Hand-over after the visit to a maker of construction kits for children

The customer wants a tightrope-walking gyroscope robot as the main model of a science kit for ages eight and up. It walks along a string on two feet and stays upright by its gyroscope. Children should be able to see the parts that move. It needs a face.

- **Volume:** 60,000 a year.
- **Price:** a middle-priced toy. Cost matters in every piece, but it has to work at the first try.
- **Size:** packed upright, it must fit a 140 mm cube in the kit's tray.
- **Mass:** at most 350 g with cells, or the string sags too far.
- **String:** 1 to 1.5 mm thick, supplied with the kit.
- **Building system:** the kit's pegs must plug into both sides and the top. Sockets have a 7.8 mm bore at 10 mm pitch.
- **Supply:** 4.5 V from ordinary household cells, about 1.7 W when running.
- **Pace:** ready to walk within 20 s of switching on; then a metre of string in under 80 s.
- **Rough handling:**
  - A hand presses on top of the standing robot with 30 N.
  - A child holds a foot while it walks. The drive must survive this.
  - A child picks it up running and turns it over, half a turn in half a second.
- **Environment:** dry rooms, household dust.
- **Rules:** EN 71 and EN 62115. The cells may be reached only with a tool, and the closure must leave no loose screw.

Processes and suppliers are open.

---

**1. What the string and the child ask**

At the mass limit the robot weighs 0.35 × 9.81 = 3.4 N. With a hand on top, about 33 N goes down through the neck and perhaps through one foot. A metre in 80 s is 12.5 mm/s. I estimate that the gyroscope needs 0.046 N·m·s to hold the robot up; this must be tested.

**2. The flywheel fills the head**

The spin axis is upright and the wheel is 97 mm across, inside a 122 mm head. Two steel rings, 37.2 to 46.4 mm in radius and 2 mm thick, carry most of the inertia. They weigh 75 g, so 0.075 × (0.0372² + 0.0464²)/2 = 1.33e-4 kg·m². At 4,300 rpm (450 rad/s) they alone hold 0.06 N·m·s.

A smaller head with the same 75 g at 25 mm radius has 4.7e-5 kg·m². It would need about 9,300 rpm, and the motor runs at 6,300 rpm with no load.

**3. The neck must swing**

When the robot starts to tip sideways, the flywheel answers by nodding. The feet on the string fix the body's pitch, so a rigid neck would block that nod and the wheel would be dead weight. The head therefore swings freely on a crosswise 2 mm pin, 33° each way, until skirts on the bracket land on shoulders of the body.

**4. One motor, with the crown gear on the hinge**

A second motor in the body would need leads through the swinging neck. Instead, one motor has a shaft at both ends: the upper carries the flywheel, the lower a ten-tooth pinion. The pinion drives a crown gear that turns on the neck pin itself, so the mesh is the same at every nod. On any other axis the gears would part as the head swings.

The head plugs onto the body, so the teeth of both gears are pointed where they meet and turn the crown gear aside.

**5. Step and gear ratio**

Each foot hangs on two cranks 30 mm apart, and the feet are half a turn apart. Both feet reach in to the same string with bars 5.6 mm wide and up to 6.4 mm high, so their bars must pass each other.
- A 4 mm throw keeps the feet 8 mm apart, less than the bars' 8.5 mm diagonal, and they strike.
- A 4.5 mm throw gives 9 mm, and they pass.

One turn advances the robot 4 × 4.5 = 18 mm. The train is 10:24, 10:28, 10:28, 10:32 and 22:28, or 76.6 to 1. At 4,300 rpm the cranks make 56 turns a minute, or 17 mm/s.

Lifting the robot takes 3.4 × 4.5 = 15 mN·m at the cranks, or 0.2 mN·m at the motor before losses. As the weight changes foot, I expect up to twice that for a moment. At 4,300 rpm the motor's back-voltage is about 2.9 V, and motor, cells and fuse have 3.9 Ω together. It draws (4.5 − 2.9)/3.9 = 0.4 A and gives about 2 mN·m at its shaft. Air drag and friction take most of that.

**6. A held foot clicks**

The 32-tooth and 22-tooth gears are a nested pair. Three spring arms on the outer half sit in notches of the inner one and slip at an estimated 75 mN·m. With 33 N on one foot near mid-stroke, the cranks see 33 × 4.5 = 149 mN·m and the clutch 117, so it normally slips before the teeth take the full load. The flywheel keeps turning.

**7. A bearing on each side of the flywheel**

With its plastic and hub, the whole flywheel holds an estimated 0.079 N·m·s. Turning the running robot over in half a second gives 0.079 × 6.3 = 0.5 N·m. A wheel overhung on the motor would put all of it into one section of the 2.3 mm shaft: 500/1.19 = 420 MPa. A bronze bush in the dome shares it, leaving about 210 MPa.

**8. Cells round the motor**

Three AAA cells lie in a triangle round the motor, low in the head. Three AA cells would add about 35 g and take the robot over 350 g.

- Two shoulders in each bay keep a reversed cell off the plus contact.
- The circuit is cells, resettable fuse (0.7 A hold), thermal cut-out, slide switch and motor, with a capacitor across the brushes.
- The cut-out stands against the motor's can, opens at 65 °C and closes again when the can has cooled. A pocket in the dish and a finger of the motor cover hold it.
- Seven 26 AWG leads are soldered by hand. Forks on the bays hold the four longest, and the motor cover keeps them all away from the flywheel. No wire leaves the head.

**9. How each family is made**

At 60,000 a year, steel moulds and dies pay for themselves.

- **Clear PC, moulded:** dome, dish, cell cover, case halves, gear frame. They are tough and show the works. The dome's vents are formed where core and cavity meet, without slides.
- **ABS, moulded:** motor cover, rotor carrier, ring retainer, bracket, feet.
- **Acetal, moulded:** gears, crank discs, caps. They run on steel or plastic with a little grease.
- **Stamped:** weight rings in DC01 steel, cell contacts in spring steel. Two 2 mm rings keep the 2.3 mm slots wider than the sheet is thick; one 4 mm ring wouldn't.
- **Headed:** brass rotor hub, steel hinge pin.
- **Sawn:** 3 mm hexagon crank axles.
- **Bought:** size 280 motor, bush, switch, fuse, thermal cut-out, capacitor, cells, 2 mm gear rods, thirteen thread-forming screws, the captive cover screw and its insert.

**10. Order of assembly**

1. Stand three rods in the right frame; add the outer safety gear, both double gears and the crown gear. Collars hold the crown gear until its pin arrives.
2. Set the right crank discs in a nest and press in both crankshafts, timing holes to the rear. The inner safety gear goes in last and locks the timing.
3. Screw on the left frame, press on the left discs, snap the case shut, and pin on the bracket.
4. Fit insert, contacts, switch, fuse, motor and thermal cut-out into the dish; bed the cut-out on the can in heat-conducting silicone; solder; screw down the motor cover; press on the pinion.
5. Build the rotor, balance it with putty and press it on the shaft.
6. Press the bush into the dome and close the head with four screws. Add cells and cover.
7. Plug head and body together. A key lets them go only one way round. Add feet and caps.

For new cells, the owner pulls the body off and undoes one captive screw.

**11. Check against the brief**

- **140 mm cube:** met. 126 mm over the side sockets, 112 mm deep, 119 mm high upright; 135 mm high at full nod.
- **350 g:** to be weighed. My first allowance was 280 g. The pieces add up to about 319 g: flywheel 103, shells 73, cells and electrics with their covers 52, motor 42, body 37, feet 12.
- **Building system:** met by size; the pegs' grip is to be tested. Three 7.8 mm sockets on each side and three on top, which narrow to 7.74 mm at the floor, all at 10 mm pitch. The side sockets are only about 4 mm deep.
- **String:** met by size. The notch narrows from 4.6 to 1.2 mm, and strings of 1 mm and 1.5 mm both lie against its top.
- **4.5 V, 1.7 W:** voltage met. 0.41 A at about 4.1 V is 1.7 W; to be tested.
- **Stays upright, ready in 20 s:** to be tested. I estimate 3,200 rpm after 15 s, which gives 0.079 × 3,200/4,300 = 0.059 N·m·s against the 0.046 needed.
- **A metre in 80 s:** 60 s by calculation at full speed; to be tested.
- **30 N on top:** to be tested as a whole. The neck pin bends at 16.5 N × 3.1 mm / 0.785 mm³ = 65 MPa with the head upright, well below the roughly 300 MPa at which even soft 23MnB4 yields. At full nod the skirts lever more load onto the pin; that must still be worked out before release.
- **Held foot:** to be tested. Slip may scatter from 50 to 120 mN·m.
- **Turned over running:** 210 MPa in the hardened shaft; to be tested.
- **Toy rules:** tool and captive screw provided; to be tested.
- **Moving parts in sight:** met. The flywheel shows through the clear dome, and the gears through the clear case and gear frame; a frame with dark sides would leave most of them visible only from below. From the sides, the feet and the bracket still hide some. Before release, the frame's screwed pillars must be tested with the grease, as some greases crack PC.
- **A face:** met. The flat front has two eye seats and a lower lip.
- **Household dust:** to be tested. The vents let it into the head.
- **Price:** not costed.

Trade-offs that I accept:
- The robot falls over when the wheel stops.
- The body must come off to change cells.
- The caps' barbs don't release, so the feet stay on.
- The flat face stands only 0.9 mm before the flywheel, so a lug in the dish backs its lower lip.

I don't leave a stall to the fuse: a stalled motor draws about 1.15 A, below the fuse's 1.4 A trip rating, so 1.15² × 3 Ω = 4 W may heat it for some time, and a hot motor can burn a child. The thermal cut-out on the motor's can is there to end this; a smaller fuse won't do, as it must carry the running 0.41 A, and worn cells may drive too little more than that through a stalled motor to trip it. Before release, the cut-out must be tested in a stall on fresh and on worn cells. It must also be tested in long running, when it has to stay closed: the winding then makes 0.41² × 3 Ω = 0.5 W of heat, an eighth of the stall's.

design.py (build123d, millimetres) builds the pieces and their assembly, and ends with product, the parts list, where each made piece names the folder of its shop programs. Part 1 of 3:

FILE: design.py
"""Tightrope-walking gyroscope robot. It faces -y; one motor spins the flywheel in the head and turns the cranks of both feet.
The head nods freely on the neck, so that the flywheel can precess while the feet stay in line on the string."""

import functools
from math import acos, atan2, cos, degrees, hypot, pi, radians, sin, tan

from build123d import *


# ---- General
DRAFT, FINE_DRAFT = 1, 0.6
LEAD_IN, RIB = 0.3, 1.2
PRESS, SHAFT_PRESS = 0.06, 0.02  # interference on the diameter; knurls add to it
RUN_PLAY, LOOSE_PLAY = 0.2, 0.4  # play on the diameter or width
HOLE_PITCH, SOCKET_BORE, SOCKET_D = 10, 7.8, 10.2  # holes of the building system
DIAGONALS = (45, 135, 225, 315)
SCREW_D, PILOT_D, CLEAR_D, BOSS_D = 2, 1.6, 2.3, 4.4  # thread-forming pan screws
SCREW_L, RING_SCREW_L, SCREW_HEAD, SCREW_RECESS = 7, 11, (3.8, 1.66), (2, 0.45, 0.9)

# ---- Axes
CRANK_Z, CRANK_Y, THROW = 39, 15, 4.5
HINGE_Z, NOD = 19, 33  # the neck's axis above the cranks, and its swing each way
HEAD_Z = 88  # seam between dome and dish; heights in the head count from it
PIVOT_Z = CRANK_Z - THROW  # of a foot, above its toes

# ---- Dome
HEAD_R, HEAD_WALL, FACE_Y = 61, 1.6, 51
BAND_H, SHOULDER, SHOULDER_R, CROWN = 5, (55, 21.8), 14, (20, 26.2)
WELL_R, WELL_FLOOR, WELL_RIM, WELL_TOP = 19, 22.6, 27, 28.5
WELL_RIB_X, WELL_RIB, WELL_SOCKET_D = 9, 1.4, 10.4
FRONT_FIN = ((-16, 30.4), (-35, 28.6), (-50.5, 21.2))  # ridge: y, z
FRONT_FIN_W, FRONT_FIN_LEAN, FRONT_FIN_FOOT = (17, 14), 28, 18.5  # half widths at the foot, lean of the flanks
TAIL_FIN = ((16, 30.6), (40, 28), (62, 22))
TAIL_FIN_W, TAIL_FIN_LEAN, TAIL_END = (9.5, 6), 8, ((59.4, 8), (61, 22.5))
FIN_EDGE_R = 1.2
EYE_X, EYE_Z, EYE_SIZE, EYE_D, EYE_DEPTH = 12.4, 10, 10, 8, 0.4
SMILE_W, SMILE_H = 22, 3
NICK_X, NICK_W, NICK_H = 23, 5, 0.8  # two nicks in the face's lower edge
SIDE_SOCKET_X, SIDE_SOCKET_Z = 63, 3.3
BUSH, BUSH_FLANGE, BUSH_PLAY = (4, 2.5), (5.5, 0.5), 0.04  # oil-filled bush in the crown, in which the shaft's tip runs
BUSH_LOW = WELL_FLOOR - HEAD_WALL - BUSH_FLANGE[1]
SHELL_SCREW_R, SHELL_BOSS_D = 55, 4.1
SHELL_PILOT = (6, 13)  # depth of the straight part and of the whole hole
VENTS = (  # openings of the left half
    ((9.5, 37), (17.5, 17), (10.5, 20.5)),
    ((17.5, -18), (25, -16), (24, -6)), ((21.5, -19.5), (25.5, -18.5), (25.5, -26)),
    ((19, -21), (24, -27.5), (17, -27.5)), ((17, -30), (26.5, -30), (17, -36)),
    ((12.5, 37.5), (20, 34), (16, 30)), ((17, 27.5), (27, 24.5), (20.5, 19.5)),
    ((21.5, 15.5), (33, 14), (24.5, 6.5)), ((25.5, 3.5), (36, 2), (27.5, -4.5)),
    ((28, -8), (36, -10), (29, -16)), ((29.5, -19), (34.5, -20.5), (30, -26.5)),
    ((19.5, 29.5), (23, 32.5), (28.5, 27)), ((24.5, 18), (31, 24), (36, 16)),
    ((28, 6), (37, 13), (39.5, 4.5)), ((30, -6), (39.5, 1), (39, -7.5)),
    ((31.5, -16.5), (38, -11), (35.5, -18)))
PANEL_AT, PANEL_HALF, PANEL_R = (-40, 9.5, 59), 15, (47.3, 56.5)  # azimuths on the left, half angle, radii
RELIEF, TRACK_W, PAD_D = 0.35, 0.6, 1.7
TRACKS = (  # azimuth, radius; a pad at the first point of each
    ((-12, 49.4), (-7, 49.4), (-7, 51), (-2.5, 51)),
    ((-12, 54.4), (-12, 51.6), (-9.5, 51.6), (-9.5, 54.8), (-4, 54.8), (-4, 52.6)),
    ((5, 51), (1, 51), (1, 49.4), (-4.5, 49.4)),
    ((-0.5, 53.6), (5, 53.6), (5, 54.8), (9.5, 54.8)),
    ((12, 53.6), (12, 51.6), (8, 51.6), (8, 49.4), (12.5, 49.4)))
SEAMS_AT, SEAM_W, SEAM_DEPTH = (-25, 25, 60), 0.7, 0.3  # panel lines down the side wall
GIRTH_Z, HALO_R = 13.5, 43.5  # panel lines round the side wall and round the vents

# ---- Dish
DISH_BAND, DISH_CONE, DECK_R = -4, (48.6, -7.4), 48
DECK_LOW, DECK_TOP, DISH_FOOT = -7, -5.5, -8.5
DISH_RINGS, DISH_RIBS = ((35.6, 37.2), (39, 40.2), (47.2, 48.8)), 12
SOCKET_RIB_X, SOCKET_RIB_TOP = 50.5, -2.2  # two ribs under each row of side sockets
LIP_H, LIP_T, LIP_PLAY, LIP_GAP = 1.5, 1.2, 0.15, 34  # the gap leaves the side sockets free
FACE_STOP_W, FACE_STOP_T, FACE_STOP_TOP = 6, 1, -2  # behind the smile: a thumb can't press the flat face onto the flywheel
PEG_R, PEG_L, PEG_BORE = 40, 5.5, 5.4
PEG_LEDGE, PEG_BEAD, PEG_SLITS_AT, SLIT_W = 4.3, 0.19, 28, 1  # two tongues of each peg snap under a ledge: 27 N on, 39 N off in all
SCREW_WELL_D, SCREW_WELL_BORE, SCREW_WELL_LOW, SCREW_SEAT = 8, 5, -5.8, -1.5
HUB_WALL, NOSE_D, NOSE_BORE, NOSE_END = 1.4, 12.4, 9, -26
KEY_AT, KEY_R, KEY_W, KEY_LOW = 225, 17.5, 2, -16.5  # fits one arm of the bracket; a body turned the wrong way stops 8 mm short
NOSE_SLOT, NOSE_SLOT_TOP, PRONG_W = (1.6, 4.7), -22, 4.6  # the prong behind the slot holds the crown gear in mesh
BAYS = (270, 30, 150)  # three IEC LR03 cells lie in a triangle round the motor
BAY_R, BAY_L, BAY_W, BAY_ROOF, BAY_WALL, BAY_CORNER = 20.2, 46, 11, 4, 1.35, 3
GUARD_Y, GUARD_T, GUARD_GAP = 21.1, 1.2, 5.2  # two shoulders 0.3 before each plus contact: only a cell's nub reaches it
SIGN, SIGN_Y = (4, 1, 0.3), 15  # plus and minus in the roof of each bay
FORKS, FORK, FORK_SLOT = ((0, -10), (0, 10), (1, 10), (2, 10)), (4.3, 2.4), 1.1  # bay, place along it; they hold the leads
SCOOP, SCOOP_AT, SCOOP_TOP = (6, 8.5), (26, -13.5), -0.5  # lets a fingernail under the cell
CELL_D, CELL_L, CELL_Z, CELL_NUB = 10.3, 44.3, -1.6, (3.7, 1.2)  # IEC LR03
POSTS = ((20, 90), (20, 210), (20, 330), (31, 291))  # radius, azimuth; they carry the motor cover, the last beside the switch
POST_D, POST_CORE_TOP, POST_WEB, POST_PILOT_L = 4.2, 1.6, (11, 3.5), 1.5  # webs brace the first three on the bays

# ---- Cell cover, switch, fuse, contacts
COVER_R, COVER_T, COVER_HOLE_R = 35.25, 1.4, 14.5
COVER_ARC_R, COVER_ARC_HALF = (16.5, 19.5), 33  # a sunk arc under each cell
COVER_SCREW_AT, COVER_SCREW_R, COVER_BOSS_D = 30, 31.3, 6
CAPTIVE_L, CAPTIVE_WAIST, INSERT = 8, (1.5, 4.9), (3, 3)  # waisted M2 screw and its brass insert
CAPTIVE_HOLE = 1.7  # the screw is driven through once, and its thread can't drop back
COVER_CUP_D, COVER_SEAT, COVER_CUP_TOP = 6.8, -6.6, -5.4
TAB_W, TAB_T, TAB_R = 7, 1.2, (32.5, 37)
SWITCH, SWITCH_Y, SWITCH_TRAVEL, SWITCH_PIN = (11, 5.6, 5.5), -30, 3, 2.5
KNOB, KNOB_END, KNOB_ROOT, KNOB_SLOTS = 3, -9.8, 2, ((7, 4), (9, 4.6))  # slots in dish and cover
FUSE_AT, FUSE_R, FUSE_D, FUSE_T, FUSE_PIN, LEAD_L = 150, 28.7, 7.4, 3, 2.5, 3
CAPACITOR, CAPACITOR_Y, LEAD_D = (5.2, 1.6, 7.2), -13.8, 0.5
POCKET_H, POCKET_WALL, POCKET_PLAY = 3, 1.4, 0.1
STRIP_T, CONTACT_W, CONTACT_L = 0.2, 8.4, 10.8
TAG_W, TAG_L, TAG_HOLE, TAG_SLOT, TAG_BARB = 2.6, 5.7, 1.5, (1.4, 0.7), 0.2  # the solder hole stands 2.3 clear of the bay
TONGUE_W, TONGUE_ROOT, TONGUE_L, TONGUE_SLOT, TONGUE_R = 3.6, 1.6, 5.4, 0.6, 1
TONGUE_FREE = 9  # degrees; tongue, root and side arms spring as one, and stay elastic when pressed flat
CONTACT_CORNERS = (0.5, 2, 0.8)  # radii at foot, shoulder and tag
CONTACT_LOW = BAY_ROOF - CONTACT_L

# ---- Motor and flywheel
MOTOR_D, MOTOR_L, MOTOR_BOSS, SHAFT_D, SHAFT_ENDS = 23.8, 30.5, (6.2, 1.5), 2.3, (-25.9, 22.9)  # can motor, size 280
MOTOR_LOW, MOTOR_TURN, MOTOR_EDGE = -17, 60, 0.5  # its tags face a corner between two cells
MOTOR_TOP = MOTOR_LOW + MOTOR_L
# The shaft is hardened; its upper end is ground, its lower end is knurled for the pinion and left plain
ARMATURE, BRUSH_BLOCK, MOTOR_TAG = (15, 18), (7, 14, 3.7), (2.3, -13.4, 6.6)
CUTOUT, CUTOUT_AT, CUTOUT_PIN = (2.8, 5.2, 10), 210, 1.8  # thermal cutout, upright against the can in a free corner between two cells
CUTOUT_R = MOTOR_D / 2 + POCKET_PLAY + CUTOUT[0] / 2
LID_R, LID_LOW, LID_T, LID_LIP = 35, 10, 1.3, 2  # motor cover
FINGER_T, FINGER_X, FUSE_FINGER_W = 1.4, 4.9, 2.4  # hold switch, fuse and thermal cutout down
WHEEL_R, WHEEL_LOW, WHEEL_TOP, WHEEL_WALL, WHEEL_EDGE_R = 48.5, -1, 19.5, 1.5, 4.5
WHEEL_BOSS_D, WHEEL_RIB_LOW, WHEEL_RIBS = 14.5, 15.5, 12
HUB_D, HUB_Z, HUB_FLANGE_D, HUB_FLANGE_Z = 5.5, (15.3, 20.2), 11, (16.7, 18.3)  # brass hub between the motor's upper bush and the dome's
RING_R, RING_T, RING_LOW, RING_HOLE_R, RETAINER_T = (37.2, 46.4), 2, 8, 41.8, 1.5
RING_SLOT_L = 3  # three pins, tight across radial slots, centre the rings whatever the carrier's shrinkage
TRIM_POCKETS, TRIM_POCKET = 12, (8, 3)  # each takes balancing putty for 2.8 g mm
RING_TOP = RING_LOW + 2 * RING_T
RING_SCREWS, RING_PINS = (0, 120, 240), (60, 180, 300)
RING_PIN_D, RING_PIN_L, RING_PIN_BOSS_D, RING_PILOT_L = CLEAR_D + PRESS, 3.9, 3.6, 6

# ---- Body; heights count from the crank axes
BODY_L, BODY_H, BODY_X, BODY_CORNER, BODY_EDGE_R = 54.6, 24, 12.5, 7, 1
NECK_R, NECK_X, SHOULDER_Y, FLARE_Y = 10.5, 10.4, 13.8, 16.5
MOUTH_Z, NECK_PAD, NECK_HOLE = 19.6, (5, 0.2), 2.6
SCALLOP_R, SCALLOP_Z = 14, 23.5
CASE_WALL, FRAME_PLAY, FRAME_WALL = 1.25, 0.1, 1.05
FRAME_IN, FRAME_X, FRAME_BOSS_X, FRAME_OPEN = 7.6, 9.05, 10, 21
FRAME_SCREW, PILLAR_D, PILLAR_CORE_D, SPACER_D, ROD_PAD_D = (6.95, -8.2), 4, 2, 4.2, 2.4
LOOP_AT, LOOP_D, LOOP_BORE, LOOP_T = (15.6, 14.4), 5.6, 2.6, 1.3  # takes the tether
HOOK_Y, HOOK_W, HOOK_T, HOOK_CATCH, HOOK_TIP, HOOK_BARB = 11.3, 3.4, 1.05, 2.2, 5.4, 0.85
HOOK_LIFT, SNAP_PLAY, HOOK_ROOM_W = 0.1, 0.15, 4.2
BRACKET_Z, BRACKET_H, BRACKET_HALF, ARM_W, BRACKET_WALL = 30.5, 10, 15.2, 10.3, 1.6
CHEEK_IN, CHEEK_X, CHEEK_Y, CHEEK_R, CHEEK_EDGE = 10.65, 12.6, 14.7, 8.7, 0.5
CHEEK_SLOT, CHEEK_SEAT, EYE_R = (6, 13.4), 12.1, 3.4  # a sunk slot, open above the eye that holds the hinge pin
SKIRT_LOW, SKIRT_IN, SKIRT_T = 24.5, 10.3, 1.5
HINGE_HEAD, HINGE_KNURL_L, HINGE_POINT = (3.6, 0.6), 1.3, 0.5
POCKET_HALF, WINDOW_R, WINDOW_LAND = 13.8, 12.7, 0.5  # take the head's hub
COLLAR_L, COLLAR_WALL = 1.5, 1  # carry the crown gear until the hinge pin is in
CRANKS = [(-CRANK_Y, 0), (CRANK_Y, 0)]
CASE_FLOOR, FRAME_INSET = CASE_WALL - BODY_H / 2, CASE_WALL + FRAME_PLAY
FRAME_SCREWS = [(side * FRAME_SCREW[0], FRAME_SCREW[1]) for side in (1, -1)]

# ---- Gearing
PRESSURE_ANGLE, DEDENDUM, BACKLASH = 20, 1.25, 0.1
MODULE, SHIFT, PINION_TEETH, PINION_TIP_R = 0.5, 0.35, 10, 3.1
CROWN_TEETH, WHEEL_TEETH, SAFETY_TEETH = 24, 28, 32
CRANK_MODULE, OUTPUT_TEETH, CRANK_TEETH = 0.6, 22, 28
ROD_D, ROD_L, ROD_HOLE, GEAR_BORE, GEAR_HUB_D, END_FLOAT = 2, 18, 2.05, 2.15, 3.9, 0.15
GEAR_X, HINGE_KNURL_D = FRAME_IN - END_FLOAT, ROD_HOLE + SHAFT_PRESS
PINION_Z, PINION_W = SHAFT_ENDS[0], 4.4
# Pinion and crown gear slide into mesh when the body is plugged on; the ends of their teeth are pointed, and turn the crown gear aside.
PINION_ROOF, PINION_ROOF_IN, CROWN_POINT_X, RIDGE = 1.6, 0.15, 3, 0.08  # the ridge keeps that share of a tooth's thickness
CROWN_R, CROWN_TIP_X, CROWN_ROOT_X, CROWN_BACK_X, CROWN_PINION_X = (5.9, 6.6), 2.2, 3.25, 4.5, -0.6
CROWN_D, CROWN_HUBS_D = 14.6, (4.05, 4.3)
DOUBLE_COLLAR, DOUBLE_PINION_W, DOUBLE_WHEEL_W, DOUBLE_L = 0.7, 3.9, 2, 11.6
SAFETY_W, SAFETY_RIM_R, ARMS = 3.3, 6.3, (0, 120, 240)  # slip clutch
ARM_X, ARM_T, ARM_TIP, SADDLE = 2.62, (1, 1.3), 1, (0.3, 1.6)
DETENT_H, DETENT_FLAT, DETENT_FLANK, DETENT_PRESS = 0.4, 0.3, 50, 0.03
CLUTCH_D, NOTCHES, CLUTCH_PLAY = 5, 6, 0.15
SLEEVE_D, OUTPUT_W, OUTPUT_HUB_D = 5.5, 3.7, 4.5
CRANK_GEAR_W, CRANK_GEAR_X, GEAR_WEB = 3, 7, 1.4
CRANK_HUB_D, CRANK_GRIP, CRANK_SLEEVE_BORE = 6.2, 3.9, 3.7
AXLE_AF, AXLE_L = 3, 22
DOG_W, DOG_L, DOG_R, TIMING_HOLE = 1.2, 1, (2, 2.85), (1.5, 4.7)  # a dog at each end of a crank gear lets its discs on one way only
DISC_D, DISC_X, DISC_T, DISC_GAP = 17.2, 10.2, 2.75, 0.35
FLANGE_D, FLANGE_T = 18.5, 0.8  # shut in behind the case's wall
JOURNAL_D, JOURNAL_BOSS_D = 6.2, 9.2
PIN_D, PIN_L, PIN_BORE, PIN_DEPTH = 8, 3.7, 5.4, 4.7
CAP_D, CAP_T, CAP_EDGE_R, CAP_RECESS = 10, 3, 0.5, (6.6, 1.5)
CAP_STEM_L, CAP_STEM_BORE, CAP_LEDGE, CAP_BARB, BARB_LAND = 4.6, 3, 3.5, 0.32, 0.2  # square barbs: 30 N on, and they stay on
BARB_ROOM_D = PIN_BORE + 2 * CAP_BARB + RUN_PLAY
CAP_X = DISC_X + DISC_T + PIN_L + SNAP_PLAY  # a cap goes in further until its barbs spring out, and then hangs on them

# Axes, as y and z: crown gear on the neck's hinge, upper and lower double gear, safety gear.
STAGE = MODULE * (PINION_TEETH + WHEEL_TEETH) / 2
LAST_STAGE = MODULE * (PINION_TEETH + SAFETY_TEETH) / 2
ROD_A, ROD_D_AT, UPPER_LEAN = (0, HINGE_Z), (0, 0), radians(23)
ROD_B = (STAGE * sin(UPPER_LEAN), HINGE_Z - STAGE * cos(UPPER_LEAN))
SWING = acos((LAST_STAGE**2 + hypot(*ROD_B) ** 2 - STAGE**2) / (2 * LAST_STAGE * hypot(*ROD_B))) - atan2(*ROD_B)
ROD_C = (-LAST_STAGE * sin(SWING), LAST_STAGE * cos(SWING))
RODS = (ROD_B, ROD_C, ROD_D_AT)
RATIO = CROWN_TEETH * WHEEL_TEETH**2 * SAFETY_TEETH / PINION_TEETH**4 * CRANK_TEETH / OUTPUT_TEETH

# ---- Foot; x from the robot's middle, z from the toes
PLATE_X, PLATE_T, LOBE_R, WAIST = 13.1, 3.6, 6.7, 4.8
LEG_W, LEG_WALL = 12, 1.4
RAIL_X, RAIL_ROOT_Y, RAIL_HALF, SOLE_Z = 19.7, 5.5, 25.3, 6.6
LEG = ((PLATE_X + PLATE_T, 37.4), (31, 22.5), (29.1, 10.1), (RAIL_X, SOLE_Z), (RAIL_X, 15.8), (22, 18.5), (PLATE_X + PLATE_T, 27.8))
LEG_ROOMS = (  # cored from the inside
    ((PLATE_X, 27.4), (24.6, 27), (29.5, 22), (27.8, 11.1), (PLATE_X, 5.7)),
    ((PLATE_X, 29), (22.5, 29.2), (16.5, 35.5), (PLATE_X, 35.7)))
RAIL_ROOT = ((RAIL_X, SOLE_Z), LEG[2], (26.4, 15.6), LEG[4])
RAIL_END = ((RAIL_X, SOLE_Z), (24.6, 8.4), (21.6, 14.5), (RAIL_X, 14.6))
TRUSS = (((17, 13.7), (6.4, 14.3), (6.4, 10.2)), ((16.4, 12.1), (8.6, 9.4), (16.4, 9)))  # pockets: y, z
TRUSS_DEPTH = (2.8, 3.8)
TOE_Y, TOE_WALL = 17.6, 1.2
TOE = ((RAIL_X, SOLE_Z), RAIL_END[3], (15.4, 12.7), (11.9, 9.9), (11.2, 8), (11.2, 5.9), (12.9, 4.1))
TOE_WEB = (9.6, 11.8)  # between the pockets below and above
BAR_Y, BAR_W, BAR_EDGE_R = 18.9, 5.6, 0.5
BAR = ((12, 8.5), (4, 4.3), (2.2, 6.4), (-0.6, 6.3), (-4, 2.2), (-3.6, 0), (-1.9, 0), (-0.2, 3), (1, 3), (2.7, 0), (3.7, 0), (12, 5.3))  # with the notch for a 1.5 mm string, which the foot's play tips onto the middle


def polar(radius, angle):
    return radius * cos(radians(angle)), radius * sin(radians(angle))


def level(z):
    return Plane.XY.offset(z)


def across(x):
    return Plane.YZ.offset(x)


def outline(points, plane=Plane.XY):
    """A face through the points that looks the way the plane does."""
    points = list(points)
    turn = sum(a[0] * b[1] - a[1] * b[0] for a, b in zip(points, points[1:] + points[:1]))
    with BuildSketch(plane) as sketch:
        Polygon(*(points if turn > 0 else points[::-1]), align=None)
    return sketch.sketch


def discs(diameter, places=((0, 0),), plane=Plane.XY):
    with BuildSketch(plane) as sketch:
        with Locations(*places):
            Circle(diameter / 2)
    return sketch.sketch


def oblongs(width, height, places=((0, 0),), plane=Plane.XY):
    with BuildSketch(plane) as sketch:
        with Locations(*places):
            Rectangle(width, height)
    return sketch.sketch


def tapered(sketch, amount, angle, mode=Mode.ADD):
    """Extrudes with draft: the section narrows on its way, or widens if the angle is negative."""
    solids = []
    for face in sketch.faces():
        way = face.normal_at() * amount
        prism = Solid.extrude(face, way)
        sides = [side for side in prism.faces() if abs(side.normal_at().dot(way)) < 1e-4]
        solids.append(prism.draft(sides, Plane(face.center(), z_dir=way), angle))
    return add(solids, mode=mode)


def lead_in(diameter, plane, way=1):
    """The cone that chamfers the mouth of a hole which runs from the plane that way."""
    with BuildPart() as cone:
        tapered(discs(diameter + 2 * LEAD_IN, plane=plane), way * 1.5 * LEAD_IN, 45)
    return cone.part


def hexagon(flats, plane=Plane.XY):
    with BuildSketch(plane) as sketch:
        RegularPolygon(flats / 2, 6, major_radius=False)
    return sketch.sketch


# ---------------------------------------------------------------- Head shells


def face_plane(inset=0.0, lean=DRAFT):
    """The flat face, looking forward; its x is the robot's and its y points up."""
    return Plane((0, inset - FACE_Y, 0), x_dir=(1, 0, 0), z_dir=(0, -cos(radians(lean)), sin(radians(lean))))


@functools.cache
def saucer(inset):
    """The round of the dome, inset from its outside; it runs on below the seam."""
    low, slope = DISH_BAND, tan(radians(DRAFT))
    with BuildSketch(Plane.XZ) as section:
        with BuildLine():
            Polyline((-HEAD_R, 2 * low), (HEAD_R - 2 * low * slope, 2 * low), (HEAD_R - BAND_H * slope, BAND_H), SHOULDER, CROWN, (-HEAD_R, CROWN[1]), close=True)
        make_face()
        fillet(section.vertices().sort_by_distance((*SHOULDER, 0))[0], SHOULDER_R)
        if inset:
            offset(amount=-inset, kind=Kind.INTERSECTION)
        split(bisect_by=Plane.YZ)
    with BuildPart() as solid:
        revolve(section.sketch, Axis.Z)
    return solid.part


def fin(ridge, widths, lean, foot, inset):
    """A fin with a curved ridge and leaning flanks, inset from its outside."""
    (y0, z0), _, (y1, z1) = ridge
    spread = (widths[0] - widths[1]) / (y1 - y0)
    with BuildPart() as solid:
        with BuildSketch(Plane.YZ):
            with BuildLine():
                ThreePointArc(*[(y, z - inset) for y, z in ridge])
                Polyline((y1, z1 - inset), (y1, foot), (y0, foot), (y0, z0 - inset))
            make_face()
        extrude(amount=2 * widths[0], both=True)
        for side in (1, -1):
            split(bisect_by=Plane((side * (widths[0] - inset), y0, foot), z_dir=(side, spread, tan(radians(lean)))), keep=Keep.BOTTOM)
        if not inset:
            fillet(solid.edges().filter_by(GeomType.ELLIPSE).sort_by(SortBy.LENGTH)[-2:], FIN_EDGE_R)
    return solid.part


@functools.cache
def dome_body(inset):
    """The dome as a solid, inset from its outside: the round with its face, fins and well."""
    (y0, z0), (y1, z1) = TAIL_END
    with BuildPart() as tail:
        add(fin(TAIL_FIN, TAIL_FIN_W, TAIL_FIN_LEAN, z0, inset))
        end = Plane((0, y0 - inset, z0), z_dir=(0, 1, tan(radians(DRAFT))) if inset else (0, z1 - z0, y0 - y1))
        split(bisect_by=end, keep=Keep.BOTTOM)
    with BuildPart() as solid:
        add(saucer(inset))
        add(fin(FRONT_FIN, FRONT_FIN_W, FRONT_FIN_LEAN, FRONT_FIN_FOOT, inset))
        add(tail.part)
        if not inset:
            tapered(discs(2 * (WELL_R + HEAD_WALL), plane=level(WELL_FLOOR)), WELL_RIM - WELL_FLOOR, DRAFT)
        tapered(discs(2 * (WELL_R + inset), plane=level(WELL_FLOOR - inset)), HOLE_PITCH + inset, -DRAFT, mode=Mode.SUBTRACT)
        split(bisect_by=face_plane(inset), keep=Keep.BOTTOM)
    return solid.part


def nicks():
    """Two shallow arcs through the face's wall, at the seam."""
    radius = (NICK_W**2 / 4 + NICK_H**2) / (2 * NICK_H)
    with BuildPart() as arcs:
        extrude(discs(2 * radius, [(side * NICK_X, NICK_H - radius) for side in (1, -1)], Plane.XZ.offset(FACE_Y)), 1.5 * HEAD_WALL, both=True)
    return arcs.part


def ring_lines():
    """Two panel lines round the head: a step in the side wall, and a groove round the vents that ends at the fins."""
    wall_r = lambda z: HEAD_R - BAND_H * tan(radians(DRAFT)) + (z - BAND_H) * (SHOULDER[0] - HEAD_R + BAND_H * tan(radians(DRAFT))) / (SHOULDER[1] - BAND_H)
    step = wall_r(GIRTH_Z) - SEAM_DEPTH
    top = CROWN[1] + (HALO_R - CROWN[0]) * (SHOULDER[1] - CROWN[1]) / (SHOULDER[0] - CROWN[0])
    with BuildPart() as lines:
        extrude(discs(2 * HALO_R + SEAM_W, plane=level(top - SEAM_DEPTH)) - discs(2 * HALO_R - SEAM_W, plane=level(top - SEAM_DEPTH)), 2 * SEAM_DEPTH)
        extrude(oblongs(2 * TAIL_FIN_W[0], HEAD_R, [(0, HEAD_R / 2)]), WELL_TOP, mode=Mode.SUBTRACT)
        extrude(oblongs(2 * FRONT_FIN_W[1], HEAD_R, [(0, -HEAD_R / 2)]), WELL_TOP, mode=Mode.SUBTRACT)
    with BuildPart() as girth:
        revolve(outline([(step, GIRTH_Z), (HEAD_R, GIRTH_Z), (HEAD_R, GIRTH_Z + RIB), (step - LEAD_IN / 10, GIRTH_Z + RIB)], Plane.XZ), Axis.Z)
        extrude(oblongs(2 * TAIL_FIN_W[0], HEAD_R, [(0, HEAD_R / 2)]), WELL_TOP, mode=Mode.SUBTRACT)
    return [lines.part, girth.part]


def smile(grow=0.0):
    """The lower lip of the face."""
    radius = (SMILE_W**2 / 4 + SMILE_H**2) / (2 * SMILE_H)
    with BuildSketch(face_plane()) as sketch:
        with Locations((0, radius - SMILE_H)):
            Circle(radius + grow)
        with Locations((0, 1)):
            Rectangle(2 * SMILE_W, 2 * SMILE_H + 2, align=(Align.CENTER, Align.MAX), mode=Mode.INTERSECT)
    return sketch.sketch


def side_sockets(diameter, x):
    return discs(diameter, [(k * HOLE_PITCH, SIDE_SOCKET_Z) for k in (-1, 0, 1)], across(x))


def sector(a0, a1, r0, r1):
    """A piece of a ring between two azimuths and two radii."""
    with BuildSketch() as sketch:
        with BuildLine():
            inner, outer = (CenterArc((0, 0), radius, a0, a1 - a0) for radius in (r0, r1))
            Line(inner @ 0, outer @ 0)
            Line(inner @ 1, outer @ 1)
        make_face()
    return sketch.sketch


def panel():
    """One framed patch of raised circuit tracks on the shoulder, about +x."""
    (inner, outer), half, turn = PANEL_R, TRACK_W / 2, degrees(TRACK_W / sum(PANEL_R))
    with BuildSketch(level(BAND_H)) as plan:
        add(sector(-PANEL_HALF, PANEL_HALF, inner, outer))
        add(sector(2 * turn - PANEL_HALF, PANEL_HALF - 2 * turn, inner + TRACK_W, outer - TRACK_W), mode=Mode.SUBTRACT)
        for track in TRACKS:
            for (a0, r0), (a1, r1) in zip(track, track[1:]):
                add(sector(min(a0, a1) - turn, max(a0, a1) + turn, min(r0, r1) - half, max(r0, r1) + half))
            with Locations(polar(*track[0][::-1])):
                Circle(PAD_D / 2)
    with BuildPart() as relief:
        extrude(plan.sketch, WELL_TOP, dir=(0, 0, 1))
        add(saucer(-RELIEF), mode=Mode.INTERSECT)
        add(saucer(RELIEF), mode=Mode.SUBTRACT)
    return relief.part


@functools.cache
def make_dome():
    mirrored = lambda angles: [*angles, *(180 - a for a in angles)]
    screws = [polar(SHELL_SCREW_R, a) for a in DIAGONALS]
    with BuildPart() as bosses:
        tapered(discs(SHELL_BOSS_D, screws), WELL_FLOOR, -FINE_DRAFT)
        for angle in DIAGONALS:
            web = oblongs(HEAD_R - SHELL_SCREW_R, RIB, [((HEAD_R + SHELL_SCREW_R) / 2, 0)]).rotate(Axis.Z, angle)
            tapered(web, WELL_FLOOR, -FINE_DRAFT)
        add(saucer(HEAD_WALL / 2), mode=Mode.INTERSECT)
    with BuildPart() as seams:
        for angle in mirrored(SEAMS_AT):
            extrude(oblongs(2 * (HEAD_R - PANEL_R[1] - 1), SEAM_W, [(HEAD_R, 0)], level(BAND_H + LEAD_IN)).rotate(Axis.Z, angle), GIRTH_Z - BAND_H)
        add(saucer(SEAM_DEPTH), mode=Mode.SUBTRACT)
    with BuildPart() as dome:
        add(dome_body(0))
        split(bisect_by=Plane.XY)
        # Three sockets on each side take the kit's pegs.
        sockets = tapered(side_sockets(SOCKET_D, SIDE_SOCKET_X), SHELL_SCREW_R - SIDE_SOCKET_X, -FINE_DRAFT, mode=Mode.PRIVATE)
        add([sockets, sockets.rotate(Axis.Z, 180)])
        add(dome_body(HEAD_WALL), mode=Mode.SUBTRACT)
        extrude(side_sockets(SOCKET_BORE, 0), SIDE_SOCKET_X, both=True, mode=Mode.SUBTRACT)
        # Face: lower lip, two nicks and two eye seats.
        extrude(smile(), -HEAD_WALL)
        add(nicks(), mode=Mode.SUBTRACT)
        eyes = [(-EYE_X, EYE_Z), (EYE_X, EYE_Z)]
        extrude(oblongs(EYE_SIZE, EYE_SIZE, eyes, face_plane()) - discs(EYE_D, eyes, face_plane()), -EYE_DEPTH, mode=Mode.SUBTRACT)
        # Well: three sockets in a row between two ribs, and a cross rib each side.
        floor, rise = level(WELL_FLOOR), WELL_TOP - WELL_FLOOR
        row = [(0, k * HOLE_PITCH) for k in (-1, 0, 1)]
        rib_half = (WELL_R**2 - WELL_RIB_X**2) ** 0.5 + HEAD_WALL / 2
        tapered(discs(WELL_SOCKET_D, row, floor), rise, FINE_DRAFT)
        tapered(discs(SOCKET_BORE - PRESS, row, floor), rise, -FINE_DRAFT, mode=Mode.SUBTRACT)
        tapered(oblongs(WELL_RIB, 2 * rib_half, [(-WELL_RIB_X, 0), (WELL_RIB_X, 0)], floor), rise, FINE_DRAFT)
        middle = (WELL_RIB_X + WELL_R + HEAD_WALL / 2) / 2
        tapered(oblongs(2 * (middle - WELL_RIB_X), WELL_RIB, [(-middle, 0), (middle, 0)], floor), WELL_RIM - WELL_FLOOR, FINE_DRAFT)
        # Seat of the shaft's bush, in the floor of the middle socket
        extrude(discs(SOCKET_BORE + RIB, plane=floor), BUSH_LOW + BUSH[1] - WELL_FLOOR)
        extrude(discs(BUSH[0] - SHAFT_PRESS, plane=level(BUSH_LOW)), BUSH[1], mode=Mode.SUBTRACT)
        add(lead_in(BUSH[0] - SHAFT_PRESS, level(WELL_FLOOR - HEAD_WALL)), mode=Mode.SUBTRACT)
        # Screw bosses, vents, panel lines and reliefs.
        add(bosses.part)
        extrude(discs(PILOT_D, screws), SHELL_PILOT[0], mode=Mode.SUBTRACT)
        tapered(discs(PILOT_D, screws, level(SHELL_PILOT[0])), SHELL_PILOT[1] - SHELL_PILOT[0], DRAFT, mode=Mode.SUBTRACT)
        vents = [outline([(side * x, y) for x, y in vent], level(WHEEL_TOP)).face() for vent in VENTS for side in (1, -1)]
        extrude(vents, WELL_TOP - WHEEL_TOP, mode=Mode.SUBTRACT)
        add(seams.part, mode=Mode.SUBTRACT)
        add(ring_lines(), mode=Mode.SUBTRACT)
        relief = panel()
        add([relief.rotate(Axis.Z, angle) for angle in mirrored(PANEL_AT)], clean=False)
    return dome.part


def dish_body(inset):
    """The dish as a solid, inset from its underside, with the hub that carries the motor."""
    share, slope = inset / HEAD_WALL, tan(radians(DRAFT))
    deck, floor = DECK_LOW + share * (DECK_TOP - DECK_LOW), MOTOR_LOW - HUB_WALL * (1 - share)
    edge = HUB_WALL + share * (MOTOR_EDGE - POCKET_PLAY - HUB_WALL)
    hub, top = MOTOR_D / 2 + POCKET_PLAY + HUB_WALL * (1 - share), LIP_H * 2 * bool(inset)
    points = [(0, floor), (hub - edge, floor), (hub, floor + edge), (hub + (deck - floor) * slope, deck), (DECK_R, deck), (DISH_CONE[0], max(deck, DISH_CONE[1] + inset) if inset else DISH_CONE[1]),
              (HEAD_R - inset + DISH_BAND * slope, DISH_BAND + inset * 0.75), (HEAD_R - inset + top * slope, top), (0, top)]
    with BuildPart() as solid:
        revolve(outline(points, Plane.XZ), Axis.Z)
        split(bisect_by=face_plane(inset, -DRAFT), keep=Keep.BOTTOM)
    return solid.part


def bay(grow, low=DECK_LOW):
    """One cell's bay, on +x: its room, or with grow the room and its walls."""
    slope = tan(radians(FINE_DRAFT))
    with BuildPart() as solid:
        more = 2 * grow + 2 * slope * (CELL_Z - low)
        tapered(oblongs(BAY_W + more, BAY_L + more, [(BAY_R, 0)], level(low)), BAY_ROOF + grow - low, FINE_DRAFT)
        fillet(solid.edges().group_by(Axis.Z)[-1].filter_by(Axis.Y), BAY_CORNER + grow)
    return solid.part


def scoop(grow, low=DECK_LOW):
    """The finger room beside the bay on +x, or with grow the room and its walls."""
    with BuildPart() as solid:
        tapered(oblongs(*(side + 2 * grow for side in SCOOP), [SCOOP_AT], level(low)), SCOOP_TOP + grow - low, DRAFT)
    return solid.part


def guards():
    """The shoulders before the plus contact of the bay on +x; the contact slides in behind them."""
    width = (BAY_W + BAY_WALL - GUARD_GAP) / 2
    places = [(BAY_R + side * (GUARD_GAP + width) / 2, -GUARD_Y - GUARD_T / 2) for side in (1, -1)]
    with BuildPart() as ribs:
        tapered(oblongs(width, GUARD_T, places, level(DECK_LOW)), BAY_ROOF + BAY_WALL - DECK_LOW, -FINE_DRAFT)
        add(bay(BAY_WALL / 2), mode=Mode.INTERSECT)
    return ribs.part


def signs():
    """Plus and minus in the roof of the bay on +x."""
    length, width, height = SIGN
    with BuildPart() as raised:
        extrude(oblongs(length, width, [(BAY_R, -SIGN_Y), (BAY_R, SIGN_Y)], level(BAY_ROOF)), -height)
        extrude(oblongs(width, length, [(BAY_R, -SIGN_Y)], level(BAY_ROOF)), -height)
    return raised.part


def peg_slits(length):
    """The four slits that free a peg's tongues, from z = 0 down."""
    root = SOCKET_BORE / 2
    with BuildPart() as slits:
        for angle in (-PEG_SLITS_AT, PEG_SLITS_AT):
            for end in (1, -1):
                tapered(oblongs(root - 1, SLIT_W, [(end * (root - LEAD_IN), 0)]).rotate(Axis.Z, angle), -length, -FINE_DRAFT)
    return slits.part


def peg():
    """A slit tube that hangs from z = 0; its two tongues lie on x and carry a bead each."""
    root, slope = SOCKET_BORE / 2, tan(radians(FINE_DRAFT))
    ledge, tip, crest = root - slope * PEG_LEDGE, root - slope * PEG_L, root + PEG_BEAD
    bead = [(ledge - LEAD_IN, -PEG_LEDGE), (ledge, LEAD_IN / 10 - PEG_LEDGE), (crest, -PEG_LEDGE - PEG_BEAD), (crest, -PEG_LEDGE - PEG_BEAD - LEAD_IN), (tip - LEAD_IN / 2, -PEG_L)]
    with BuildPart() as solid:
        revolve(outline([(0, 0), (root, 0), (tip, LEAD_IN - PEG_L), (tip - LEAD_IN / 2, -PEG_L), (0, -PEG_L)], Plane.XZ), Axis.Z)
        for angle in (0, 180):
            revolve(outline(bead, Plane.XZ).rotate(Axis.Z, angle - PEG_SLITS_AT), Axis.Z, 2 * PEG_SLITS_AT)
        add(peg_slits(PEG_L), mode=Mode.SUBTRACT)
    return solid.part


def contact_plane(end):
    """Where a contact lies on the end wall of the bay on +x: its x points up, its z to the cell."""
    return Plane((BAY_R, end * (BAY_L / 2 - tan(radians(FINE_DRAFT)) * (BAY_ROOF - CELL_Z)), CONTACT_LOW), x_dir=(0, 0, 1), z_dir=(0, -end, 0))


def face_stop():
    """A lug on the dish's front wall, lower than the flywheel; the notch for the smile cuts its front"""
    front, root = HEAD_WALL + LIP_PLAY - FACE_Y, HEAD_WALL / 2
    with BuildPart() as lug:
        tapered(oblongs(FACE_STOP_W, root + FACE_STOP_T, [(0, front + (FACE_STOP_T - root) / 2)], level(FACE_STOP_TOP)), DECK_TOP - FACE_STOP_TOP, -DRAFT)
        chamfer(lug.edges().group_by(Axis.Z)[-1].sort_by(Axis.Y)[0], root + LEAD_IN)
    return lug.part


def rim_notches():
    """What the dish's rim leaves free for the side sockets and the lower lip."""
    with BuildPart() as notches:
        sockets = extrude(side_sockets(SOCKET_D + 4 * LIP_PLAY, SHELL_SCREW_R), HOLE_PITCH)
        add(sockets.rotate(Axis.Z, 180))
        extrude(smile(LIP_PLAY), HEAD_WALL + LIP_PLAY, both=True)
    return notches.part


def tab_window():
    """Lets the cell cover's tab lie on the inner ring rib"""
    with BuildPart() as window:
        extrude(oblongs(TAB_R[1] - TAB_R[0] + TAB_T, TAB_W + TAB_T / 2, [(sum(TAB_R) / 2, 0)], level(DECK_LOW)).rotate(Axis.Z, COVER_SCREW_AT + 180), DECK_TOP - DECK_LOW)
    return window.part


@functools.cache
def make_dish():
    screws, pegs = [polar(SHELL_SCREW_R, a) for a in DIAGONALS], [polar(PEG_R, a) for a in DIAGONALS]
    posts, cover_screw = [polar(*post) for post in POSTS], [polar(COVER_SCREW_R, COVER_SCREW_AT)]
    deck, under, foot = level(DECK_TOP), level(DECK_LOW), level(DISH_FOOT)
    lip_out, one_peg = HEAD_R - HEAD_WALL - LIP_PLAY, peg()
    with BuildPart() as lip:  # pilots the dome
        root = [(lip_out - LIP_T - (LIP_H - DISH_BAND) * tan(radians(DRAFT)), DISH_BAND + LEAD_IN), (lip_out + HEAD_WALL / 2, DISH_BAND + 2 * LEAD_IN), (lip_out + HEAD_WALL / 2, 0)]
        revolve(outline([*root, (lip_out, 0), (lip_out, LIP_H - LEAD_IN), (lip_out - LEAD_IN, LIP_H), (lip_out - LIP_T, LIP_H)], Plane.XZ), Axis.Z)
        split(bisect_by=Plane.XZ.offset(FACE_Y - 2 * HEAD_WALL), keep=Keep.BOTTOM)
        for angle in DIAGONALS:
            extrude(oblongs(SCREW_WELL_D * 2, BOSS_D, [(SHELL_SCREW_R, 0)]).rotate(Axis.Z, angle), LIP_H, mode=Mode.SUBTRACT)
        extrude(oblongs(2 * SIDE_SOCKET_X, LIP_GAP), LIP_H, mode=Mode.SUBTRACT)
    with BuildPart() as socket_ribs:
        places = [(side * (SOCKET_RIB_X + HEAD_R) / 2, y * HOLE_PITCH / 2) for side in (1, -1) for y in (1, -1)]
        tapered(oblongs(HEAD_R - SOCKET_RIB_X, RIB, places, level(SOCKET_RIB_TOP)), DECK_LOW - SOCKET_RIB_TOP, -DRAFT)
        add(dish_body(HEAD_WALL / 2), mode=Mode.INTERSECT)
    with BuildPart() as dish:
        add(dish_body(0))
        add(dish_body(HEAD_WALL), mode=Mode.SUBTRACT)
        add(lip.part)
        add(socket_ribs.part)
        add(face_stop())
        add(rim_notches(), mode=Mode.SUBTRACT)
        # Underside: ring ribs, radial ribs, and the four pegs for the bracket with two struts each.
        with BuildSketch(foot) as ribs:
            for inner, outer in DISH_RINGS[::-1]:
                Circle(outer)
                Circle(inner, mode=Mode.SUBTRACT)
            with PolarLocations((DISH_RINGS[0][1] + DISH_RINGS[2][0]) / 2, DISH_RIBS):
                Rectangle(DISH_RINGS[2][0] - DISH_RINGS[0][1] + RIB, RIB)
            for angle in DIAGONALS:
                for side in (1, -1):
                    start, end = Vector(polar(PEG_R, angle)), Vector(polar(sum(DISH_RINGS[2]) / 2, angle + side * 180 / DISH_RIBS))
                    with Locations((start + end) / 2):
                        Rectangle((end - start).length, RIB, rotation=degrees(atan2((end - start).Y, (end - start).X)))
            with Locations(*pegs):
                Circle(SOCKET_D / 2)
            Circle(DISH_RINGS[0][0], mode=Mode.SUBTRACT)
        tapered(ribs.sketch, DECK_LOW - DISH_FOOT + LEAD_IN, -2 * DRAFT)
        with Locations(foot), PolarLocations(PEG_R, len(DIAGONALS), DIAGONALS[0]):
            add(one_peg)
        tapered(discs(PEG_BORE, pegs, under), DISH_FOOT - PEG_L - DECK_LOW, -FINE_DRAFT, mode=Mode.SUBTRACT)
        # Wells of the four shell screws.
        tapered(discs(SCREW_WELL_D, screws), SCREW_WELL_LOW, -FINE_DRAFT)
        tapered(discs(SCREW_WELL_BORE, screws, level(SCREW_SEAT)), DECK_LOW, -DRAFT, mode=Mode.SUBTRACT)
        extrude(discs(CLEAR_D, screws), SCREW_SEAT, mode=Mode.SUBTRACT)
        # Key on the hub
        root = (MOTOR_D + HUB_WALL) / 2 + POCKET_PLAY
        tapered(oblongs(KEY_R - root, KEY_W, [((KEY_R + root) / 2, 0)], level(KEY_LOW)).rotate(Axis.Z, KEY_AT), DECK_LOW - KEY_LOW, -FINE_DRAFT)
        # Nose round the pinion, slotted for the crown gear.
        hub_low, (near, far) = MOTOR_LOW - HUB_WALL, NOSE_SLOT
        tapered(discs(NOSE_D, plane=level(hub_low)) - discs(NOSE_BORE, plane=level(hub_low)), NOSE_END - hub_low, FINE_DRAFT)
        with BuildSketch(level(NOSE_SLOT_TOP)) as slot:
            with Locations((near, 0)):
                Rectangle(NOSE_D / 2, NOSE_D + 1, align=(Align.MIN, Align.CENTER))
            with Locations((far, 0)):
                Rectangle(NOSE_D / 2, PRONG_W, align=(Align.MIN, Align.CENTER), mode=Mode.SUBTRACT)
        tapered(slot.sketch, NOSE_END - NOSE_SLOT_TOP, -FINE_DRAFT, mode=Mode.SUBTRACT)
        ramp = [(far - LEAD_IN, NOSE_END), (far + 2 * LEAD_IN, NOSE_END), (far - LEAD_IN, NOSE_END + 6 * LEAD_IN)]
        extrude(outline(ramp, Plane.XZ), PRONG_W, both=True, mode=Mode.SUBTRACT)
        extrude(discs(MOTOR_BOSS[0] + POCKET_PLAY, plane=level(hub_low)), HUB_WALL, mode=Mode.SUBTRACT)
        add(lead_in(MOTOR_D + LOOSE_PLAY, deck, -1), mode=Mode.SUBTRACT)
        # Cell bays, pockets for switch, fuse and thermal cutout, posts and the cover's boss
        add([room(BAY_WALL, DECK_TOP).rotate(Axis.Z, angle) for room in (bay, scoop) for angle in BAYS])
        for size, radius, angle in ((SWITCH[1::-1], -SWITCH_Y, BAYS[0]), ((FUSE_T, FUSE_D), FUSE_R, FUSE_AT), (CUTOUT[:2], CUTOUT_R, CUTOUT_AT)):
            room = [s + 2 * POCKET_PLAY for s in size]
            extrude(oblongs(*(s + 2 * POCKET_WALL for s in room), [(radius, 0)], deck).rotate(Axis.Z, angle), POCKET_H)
            extrude(oblongs(*room, [(radius, 0)], deck).rotate(Axis.Z, angle), POCKET_H, mode=Mode.SUBTRACT)
        extrude(discs(MOTOR_D + LOOSE_PLAY + 2 * LEAD_IN, plane=deck), POCKET_H, mode=Mode.SUBTRACT)  # opens the cutout's pocket to the motor
        extrude(oblongs(*KNOB_SLOTS[0], [(0, SWITCH_Y)], under), DECK_TOP - DECK_LOW, mode=Mode.SUBTRACT)
        tapered(discs(POST_D, posts, level(LID_LOW)), DECK_TOP - LID_LOW, -DRAFT)
        for radius, angle in POSTS[:3]:
            tapered(oblongs(POCKET_WALL, POST_WEB[0], [(radius, 0)], level(POST_WEB[1])).rotate(Axis.Z, angle), DECK_TOP - POST_WEB[1], -FINE_DRAFT)
        for k, y in FORKS:
            roof, rise = level(BAY_ROOF + BAY_WALL), LID_LOW - LEAD_IN - BAY_ROOF - BAY_WALL
            prongs = [(BAY_R + side * (FORK[0] + FORK_SLOT) / 4, y) for side in (1, -1)]
            tapered(oblongs((FORK[0] - FORK_SLOT) / 2, FORK[1], prongs, roof).rotate(Axis.Z, BAYS[k]), rise, FINE_DRAFT)
        extrude(discs(PILOT_D, posts, level(LID_LOW)), -SCREW_L, mode=Mode.SUBTRACT)
        tapered(discs(CLEAR_D, posts, under), POST_CORE_TOP - DECK_LOW, FINE_DRAFT, mode=Mode.SUBTRACT)
        extrude(discs(COVER_CUP_D + LOOSE_PLAY + 2 * RIB, cover_screw, deck), COVER_CUP_TOP + COVER_T - DECK_TOP)
        boss_top = level(COVER_SEAT + CAPTIVE_L)
        tapered(discs(COVER_BOSS_D, cover_screw, boss_top), DECK_TOP - COVER_SEAT - CAPTIVE_L, -FINE_DRAFT)
        extrude(discs(COVER_CUP_D + LOOSE_PLAY, cover_screw, under), COVER_CUP_TOP - DECK_LOW, mode=Mode.SUBTRACT)
        extrude(discs(CLEAR_D, cover_screw, boss_top), -CAPTIVE_L, mode=Mode.SUBTRACT)
        extrude(discs(INSERT[0], cover_screw, boss_top), -INSERT[1], mode=Mode.SUBTRACT)
        add(tab_window(), mode=Mode.SUBTRACT)
        for angle in BAYS:
            add([room(0).rotate(Axis.Z, angle) for room in (bay, scoop)], mode=Mode.SUBTRACT)
            add([detail().rotate(Axis.Z, angle) for detail in (guards, signs)])
            for end in (1, -1):
                for width, depth in ((TAG_W - PRESS, STRIP_T), TAG_SLOT):
                    slot = oblongs(TAG_L, width, [(CONTACT_L + BAY_WALL, 0)], contact_plane(end))
                    extrude(slot.rotate(Axis.Z, angle), depth, mode=Mode.SUBTRACT)
    return dish.part


def make_cell_cover():
    screw, low = [polar(COVER_SCREW_R, COVER_SCREW_AT)], level(DECK_LOW - COVER_T)
    with BuildPart() as cover:
        with BuildSketch(low):
            Circle(COVER_R)
            Circle(COVER_HOLE_R, mode=Mode.SUBTRACT)
            with Locations((0, SWITCH_Y)):
                RectangleRounded(*KNOB_SLOTS[1], 1, mode=Mode.SUBTRACT)
            with PolarLocations(KEY_R - KEY_W, 1, KEY_AT):
                RectangleRounded(2 * (KEY_W + RIB), KEY_W + 2 * RIB, 1, mode=Mode.SUBTRACT)
        extrude(amount=COVER_T)
        for angle in BAYS:
            extrude(low * sector(angle - COVER_ARC_HALF, angle + COVER_ARC_HALF, *COVER_ARC_R), SEAM_DEPTH, dir=(0, 0, 1), mode=Mode.SUBTRACT)
        tab = oblongs(TAB_R[1] - TAB_R[0], TAB_W, [(sum(TAB_R) / 2, 0)], level(DECK_LOW))
        extrude(tab.rotate(Axis.Z, COVER_SCREW_AT + 180), TAB_T)
        extrude(discs(COVER_CUP_D, screw, level(DECK_LOW)), COVER_CUP_TOP - DECK_LOW)
        extrude(discs(BOSS_D, screw, low), COVER_SEAT - DECK_LOW + COVER_T, mode=Mode.SUBTRACT)
        extrude(discs(CAPTIVE_HOLE, screw, low), CAPTIVE_L, mode=Mode.SUBTRACT)
    return cover.part


def motor_cup(grow):
    """The motor cover's cup with the hood for the brush block: its room, or with grow the room and its walls."""
    width, reach, _ = BRUSH_BLOCK
    with BuildPart() as cup:
        with BuildSketch(level(MOTOR_TOP + grow)) as plan:
            Circle(MOTOR_D / 2 + POCKET_PLAY + grow)
            Rectangle(width + 2 * (POCKET_PLAY + grow), reach + 2 * POCKET_PLAY + grow, align=(Align.CENTER, Align.MAX))
        tapered(plan.sketch.rotate(Axis.Z, MOTOR_TURN), LID_LOW - MOTOR_TOP - grow, -DRAFT)
    return cup.part

def make_motor_cover():
    """Grips the motor's upper boss and holds it against its torque, traps switch, fuse and thermal cutout, and keeps the leads from the flywheel"""
    low = level(LID_LOW)
    with BuildPart() as cover:
        extrude(discs(2 * LID_R, plane=low), LID_T)
        extrude(discs(2 * LID_R, plane=low) - discs(2 * (LID_R - RIB), plane=low), -LID_LIP)
        add(motor_cup(LID_T))
        add(motor_cup(0), mode=Mode.SUBTRACT)
        extrude(discs(MOTOR_BOSS[0] - PRESS, plane=level(MOTOR_TOP)), LID_T, mode=Mode.SUBTRACT)
        add(lead_in(MOTOR_BOSS[0] - PRESS, level(MOTOR_TOP)), mode=Mode.SUBTRACT)
        for post in POSTS[:3]:  # sockets centre it on the braced posts
            rim = level(LID_LOW - POST_PILOT_L).shift_origin((*polar(*post), LID_LOW - POST_PILOT_L))
            extrude(discs(POST_D + RUN_PLAY + 2 * RIB, plane=rim) - discs(POST_D + RUN_PLAY, plane=rim), POST_PILOT_L)
            add(lead_in(POST_D + RUN_PLAY, rim), mode=Mode.SUBTRACT)
        extrude(discs(CLEAR_D, [polar(*post) for post in POSTS], low), LID_T, mode=Mode.SUBTRACT)
        fingers = [(side * FINGER_X, SWITCH_Y) for side in (1, -1)]
        tapered(oblongs(FINGER_T, KNOB, fingers, low), DECK_TOP + SWITCH[2] - LID_LOW, DRAFT)
        for height, radius, angle in ((FUSE_D, FUSE_R, FUSE_AT), (CUTOUT[2], CUTOUT_R, CUTOUT_AT)):
            tapered(oblongs(FUSE_FINGER_W, FINGER_T, [(radius, 0)], low).rotate(Axis.Z, angle), DECK_TOP + height - LID_LOW, DRAFT)
    return cover.part


# ---------------------------------------------------------------- Contacts


def tongue_angle():
    """The bend at which the tongue's tip lies on the cell."""
    gap, angle = contact_plane(1).origin.Y - CELL_L / 2, 0.0
    while (TONGUE_R + STRIP_T) - TONGUE_R * cos(radians(angle)) + TONGUE_L * sin(radians(angle)) < gap:
        angle += 0.1
    return round(angle, 1)


def tongue_flat():
    """Length of the tongue's bend in the flat, and where the tongue ends."""
    bend = radians(tongue_angle()) * (TONGUE_R + STRIP_T / 2)
    return bend, TONGUE_ROOT + bend + TONGUE_L


def contact_outline():
    """Corners of the blank, with their radii."""
    foot, shoulder, tag = CONTACT_CORNERS
    half = [(0, CONTACT_W / 2, foot), (CONTACT_L, CONTACT_W / 2, shoulder), (CONTACT_L, TAG_W / 2, 0),
            (CONTACT_L + LEAD_IN, TAG_W / 2, 0), (CONTACT_L + LEAD_IN, TAG_W / 2 + TAG_BARB, 0), (CONTACT_L + BAY_WALL, TAG_W / 2, 0), (CONTACT_L + TAG_L, TAG_W / 2, tag)]
    return [(x, -y, r) for x, y, r in half] + half[::-1]


def make_contact():
    """A plate with a sprung tongue and a barbed solder tag"""
    angle, (_, tip) = tongue_angle(), tongue_flat()
    with BuildPart() as contact:
        with BuildSketch() as blank:
            Polygon(*[(x, y) for x, y, _ in contact_outline()], align=None)
            for x, y, radius in contact_outline():
                if radius:
                    fillet(blank.vertices().sort_by_distance((x, y, 0))[0], radius)
            with Locations((TONGUE_ROOT, 0)):
                Rectangle(tip + TONGUE_SLOT - TONGUE_ROOT, TONGUE_W + 2 * TONGUE_SLOT, align=(Align.MIN, Align.CENTER), mode=Mode.SUBTRACT)
            with Locations((CONTACT_L + TAG_L - TAG_W / 2, 0)):
                Circle(TAG_HOLE / 2, mode=Mode.SUBTRACT)
        extrude(amount=STRIP_T)
        root = oblongs(TONGUE_W, STRIP_T, [(0, STRIP_T / 2)], across(TONGUE_ROOT))
        hinge = Axis((TONGUE_ROOT, 0, STRIP_T + TONGUE_R), (0, -1, 0))
        revolve(root, hinge, angle)
        extrude(root.rotate(hinge, angle), TONGUE_L)
    return contact.part


# ---------------------------------------------------------------- Flywheel


def drum(inset):
    with BuildPart() as solid:
        tapered(discs(2 * (WHEEL_R - inset), plane=level(WHEEL_LOW)), WHEEL_TOP - inset - WHEEL_LOW, DRAFT)
        fillet(solid.edges().group_by(Axis.Z)[-1], WHEEL_EDGE_R - inset)
    return solid.part


def make_rotor_hub():
    """Moulded into the carrier and pressed on the shaft; the knurl on its flange is left plain"""
    with BuildPart() as hub:
        extrude(discs(HUB_D, plane=level(HUB_Z[0])), HUB_Z[1] - HUB_Z[0])
        extrude(discs(HUB_FLANGE_D, plane=level(HUB_FLANGE_Z[0])), HUB_FLANGE_Z[1] - HUB_FLANGE_Z[0])
        extrude(discs(SHAFT_D - SHAFT_PRESS, plane=level(HUB_Z[0])), HUB_Z[1] - HUB_Z[0], mode=Mode.SUBTRACT)
        add(lead_in(SHAFT_D - SHAFT_PRESS, level(HUB_Z[0])), mode=Mode.SUBTRACT)
    return hub.part


def make_rotor_carrier():
    seat = level(RING_TOP)
    screws, pins = [polar(RING_HOLE_R, a) for a in RING_SCREWS], [polar(RING_HOLE_R, a) for a in RING_PINS]
    with BuildPart() as inside:  # boss, spokes and the seats of the rings
        tapered(discs(WHEEL_BOSS_D, plane=level(WHEEL_RIB_LOW)), WHEEL_TOP - WHEEL_RIB_LOW, -DRAFT)
        tapered(discs(BOSS_D, screws, seat), WHEEL_TOP - RING_TOP, -FINE_DRAFT)
        tapered(discs(RING_PIN_BOSS_D, pins, seat), WHEEL_TOP - RING_TOP, -FINE_DRAFT)
        for k in range(WHEEL_RIBS):
            spoke = oblongs(WHEEL_R, RIB, [(WHEEL_R / 2, 0)], level(WHEEL_RIB_LOW))
            extrude(spoke.rotate(Axis.Z, 360 * k / WHEEL_RIBS), WHEEL_TOP - WHEEL_RIB_LOW)
        for angle in RING_SCREWS + RING_PINS:
            web = oblongs(WHEEL_R - RING_HOLE_R, RIB, [((WHEEL_R + RING_HOLE_R) / 2, 0)], seat)
            tapered(web.rotate(Axis.Z, angle), WHEEL_TOP - RING_TOP, -FINE_DRAFT)
        add(drum(WHEEL_WALL / 2), mode=Mode.INTERSECT)
    with BuildPart() as carrier:
        add(drum(0))
        add(drum(WHEEL_WALL), mode=Mode.SUBTRACT)
        add(inside.part)
        extrude(discs(RING_PIN_D, pins, seat), LEAD_IN - RING_PIN_L)
        tapered(discs(RING_PIN_D, pins, seat.offset(LEAD_IN - RING_PIN_L)), -LEAD_IN, 45)
        extrude(discs(PILOT_D, screws, seat), RING_PILOT_L, mode=Mode.SUBTRACT)
        extrude(discs(HUB_D, plane=level(HUB_Z[0])), HUB_Z[1] - HUB_Z[0], mode=Mode.SUBTRACT)
        add(make_rotor_hub(), mode=Mode.SUBTRACT)
    return carrier.part


def make_weight_ring():
    with BuildPart() as ring:
        with BuildSketch():
            Circle(RING_R[1])
            Circle(RING_R[0], mode=Mode.SUBTRACT)
            with PolarLocations(RING_HOLE_R, len(RING_SCREWS + RING_PINS)):
                SlotOverall(RING_SLOT_L, CLEAR_D, mode=Mode.SUBTRACT)
        extrude(amount=RING_T)
    return ring.part


def make_ring_retainer():
    """A flat ring under the weights, with the pockets in which the rotor is balanced"""
    with BuildPart() as retainer:
        with BuildSketch():
            Circle(RING_R[1])
            Circle(RING_R[0], mode=Mode.SUBTRACT)
            with PolarLocations(RING_HOLE_R, len(RING_SCREWS)):
                Circle(CLEAR_D / 2, mode=Mode.SUBTRACT)
            with PolarLocations(RING_HOLE_R, TRIM_POCKETS, 180 / TRIM_POCKETS):
                SlotOverall(*TRIM_POCKET, rotation=90, mode=Mode.SUBTRACT)
        extrude(amount=RETAINER_T)
    return retainer.part


# ---------------------------------------------------------------- Body


def belly(inset):
    """Side view of the body below the neck."""
    with BuildSketch(Plane.YZ) as sketch:
        RectangleRounded(BODY_L - 2 * inset, BODY_H - 2 * inset, BODY_CORNER - inset)
        with Locations((0, SCALLOP_Z)):
            Circle(SCALLOP_R + inset, mode=Mode.SUBTRACT)
    return sketch.sketch


def neck(inset):
    """Side view of the neck: round about the hinge, with two shoulders on which the bracket's skirts stop."""
    shoulder = lambda y: (y, HINGE_Z + (SKIRT_LOW - HINGE_Z - abs(y) * sin(radians(NOD))) / cos(radians(NOD)))
    knee = shoulder(-SHOULDER_Y)
    foot = (-2 * FLARE_Y - knee[0], BODY_H - knee[1])  # the flare runs on into the belly
    with BuildSketch(Plane.YZ) as sketch:
        add(outline([(SHOULDER_Y, 0), shoulder(SHOULDER_Y), shoulder(NECK_R / 2), shoulder(-NECK_R / 2), knee, foot, (foot[0], 0)]))
        with Locations((0, HINGE_Z)):
            Circle(NECK_R)
        if inset:
            offset(amount=-inset, kind=Kind.INTERSECTION)
    return sketch.sketch


def mouth(x):
    """The open top of the neck between its side walls at x, in which the head's nose swings."""
    with BuildPart() as opening:
        tapered(oblongs(2 * SHOULDER_Y, SHOULDER_Y, [(0, MOUTH_Z + SHOULDER_Y / 2)], across(x)), -x, -DRAFT)
    return opening.part


def hull(inset, belly_x, neck_x, edge=0.0):
    """The left half of the body as a solid, inset from its outside."""
    with BuildPart() as lower:
        tapered(belly(inset), belly_x, DRAFT)
        if edge:
            fillet(lower.edges().group_by(Axis.X)[-1], edge)
    with BuildPart() as solid:
        tapered(neck(inset), neck_x, DRAFT)
        add(lower.part)
    return solid.part
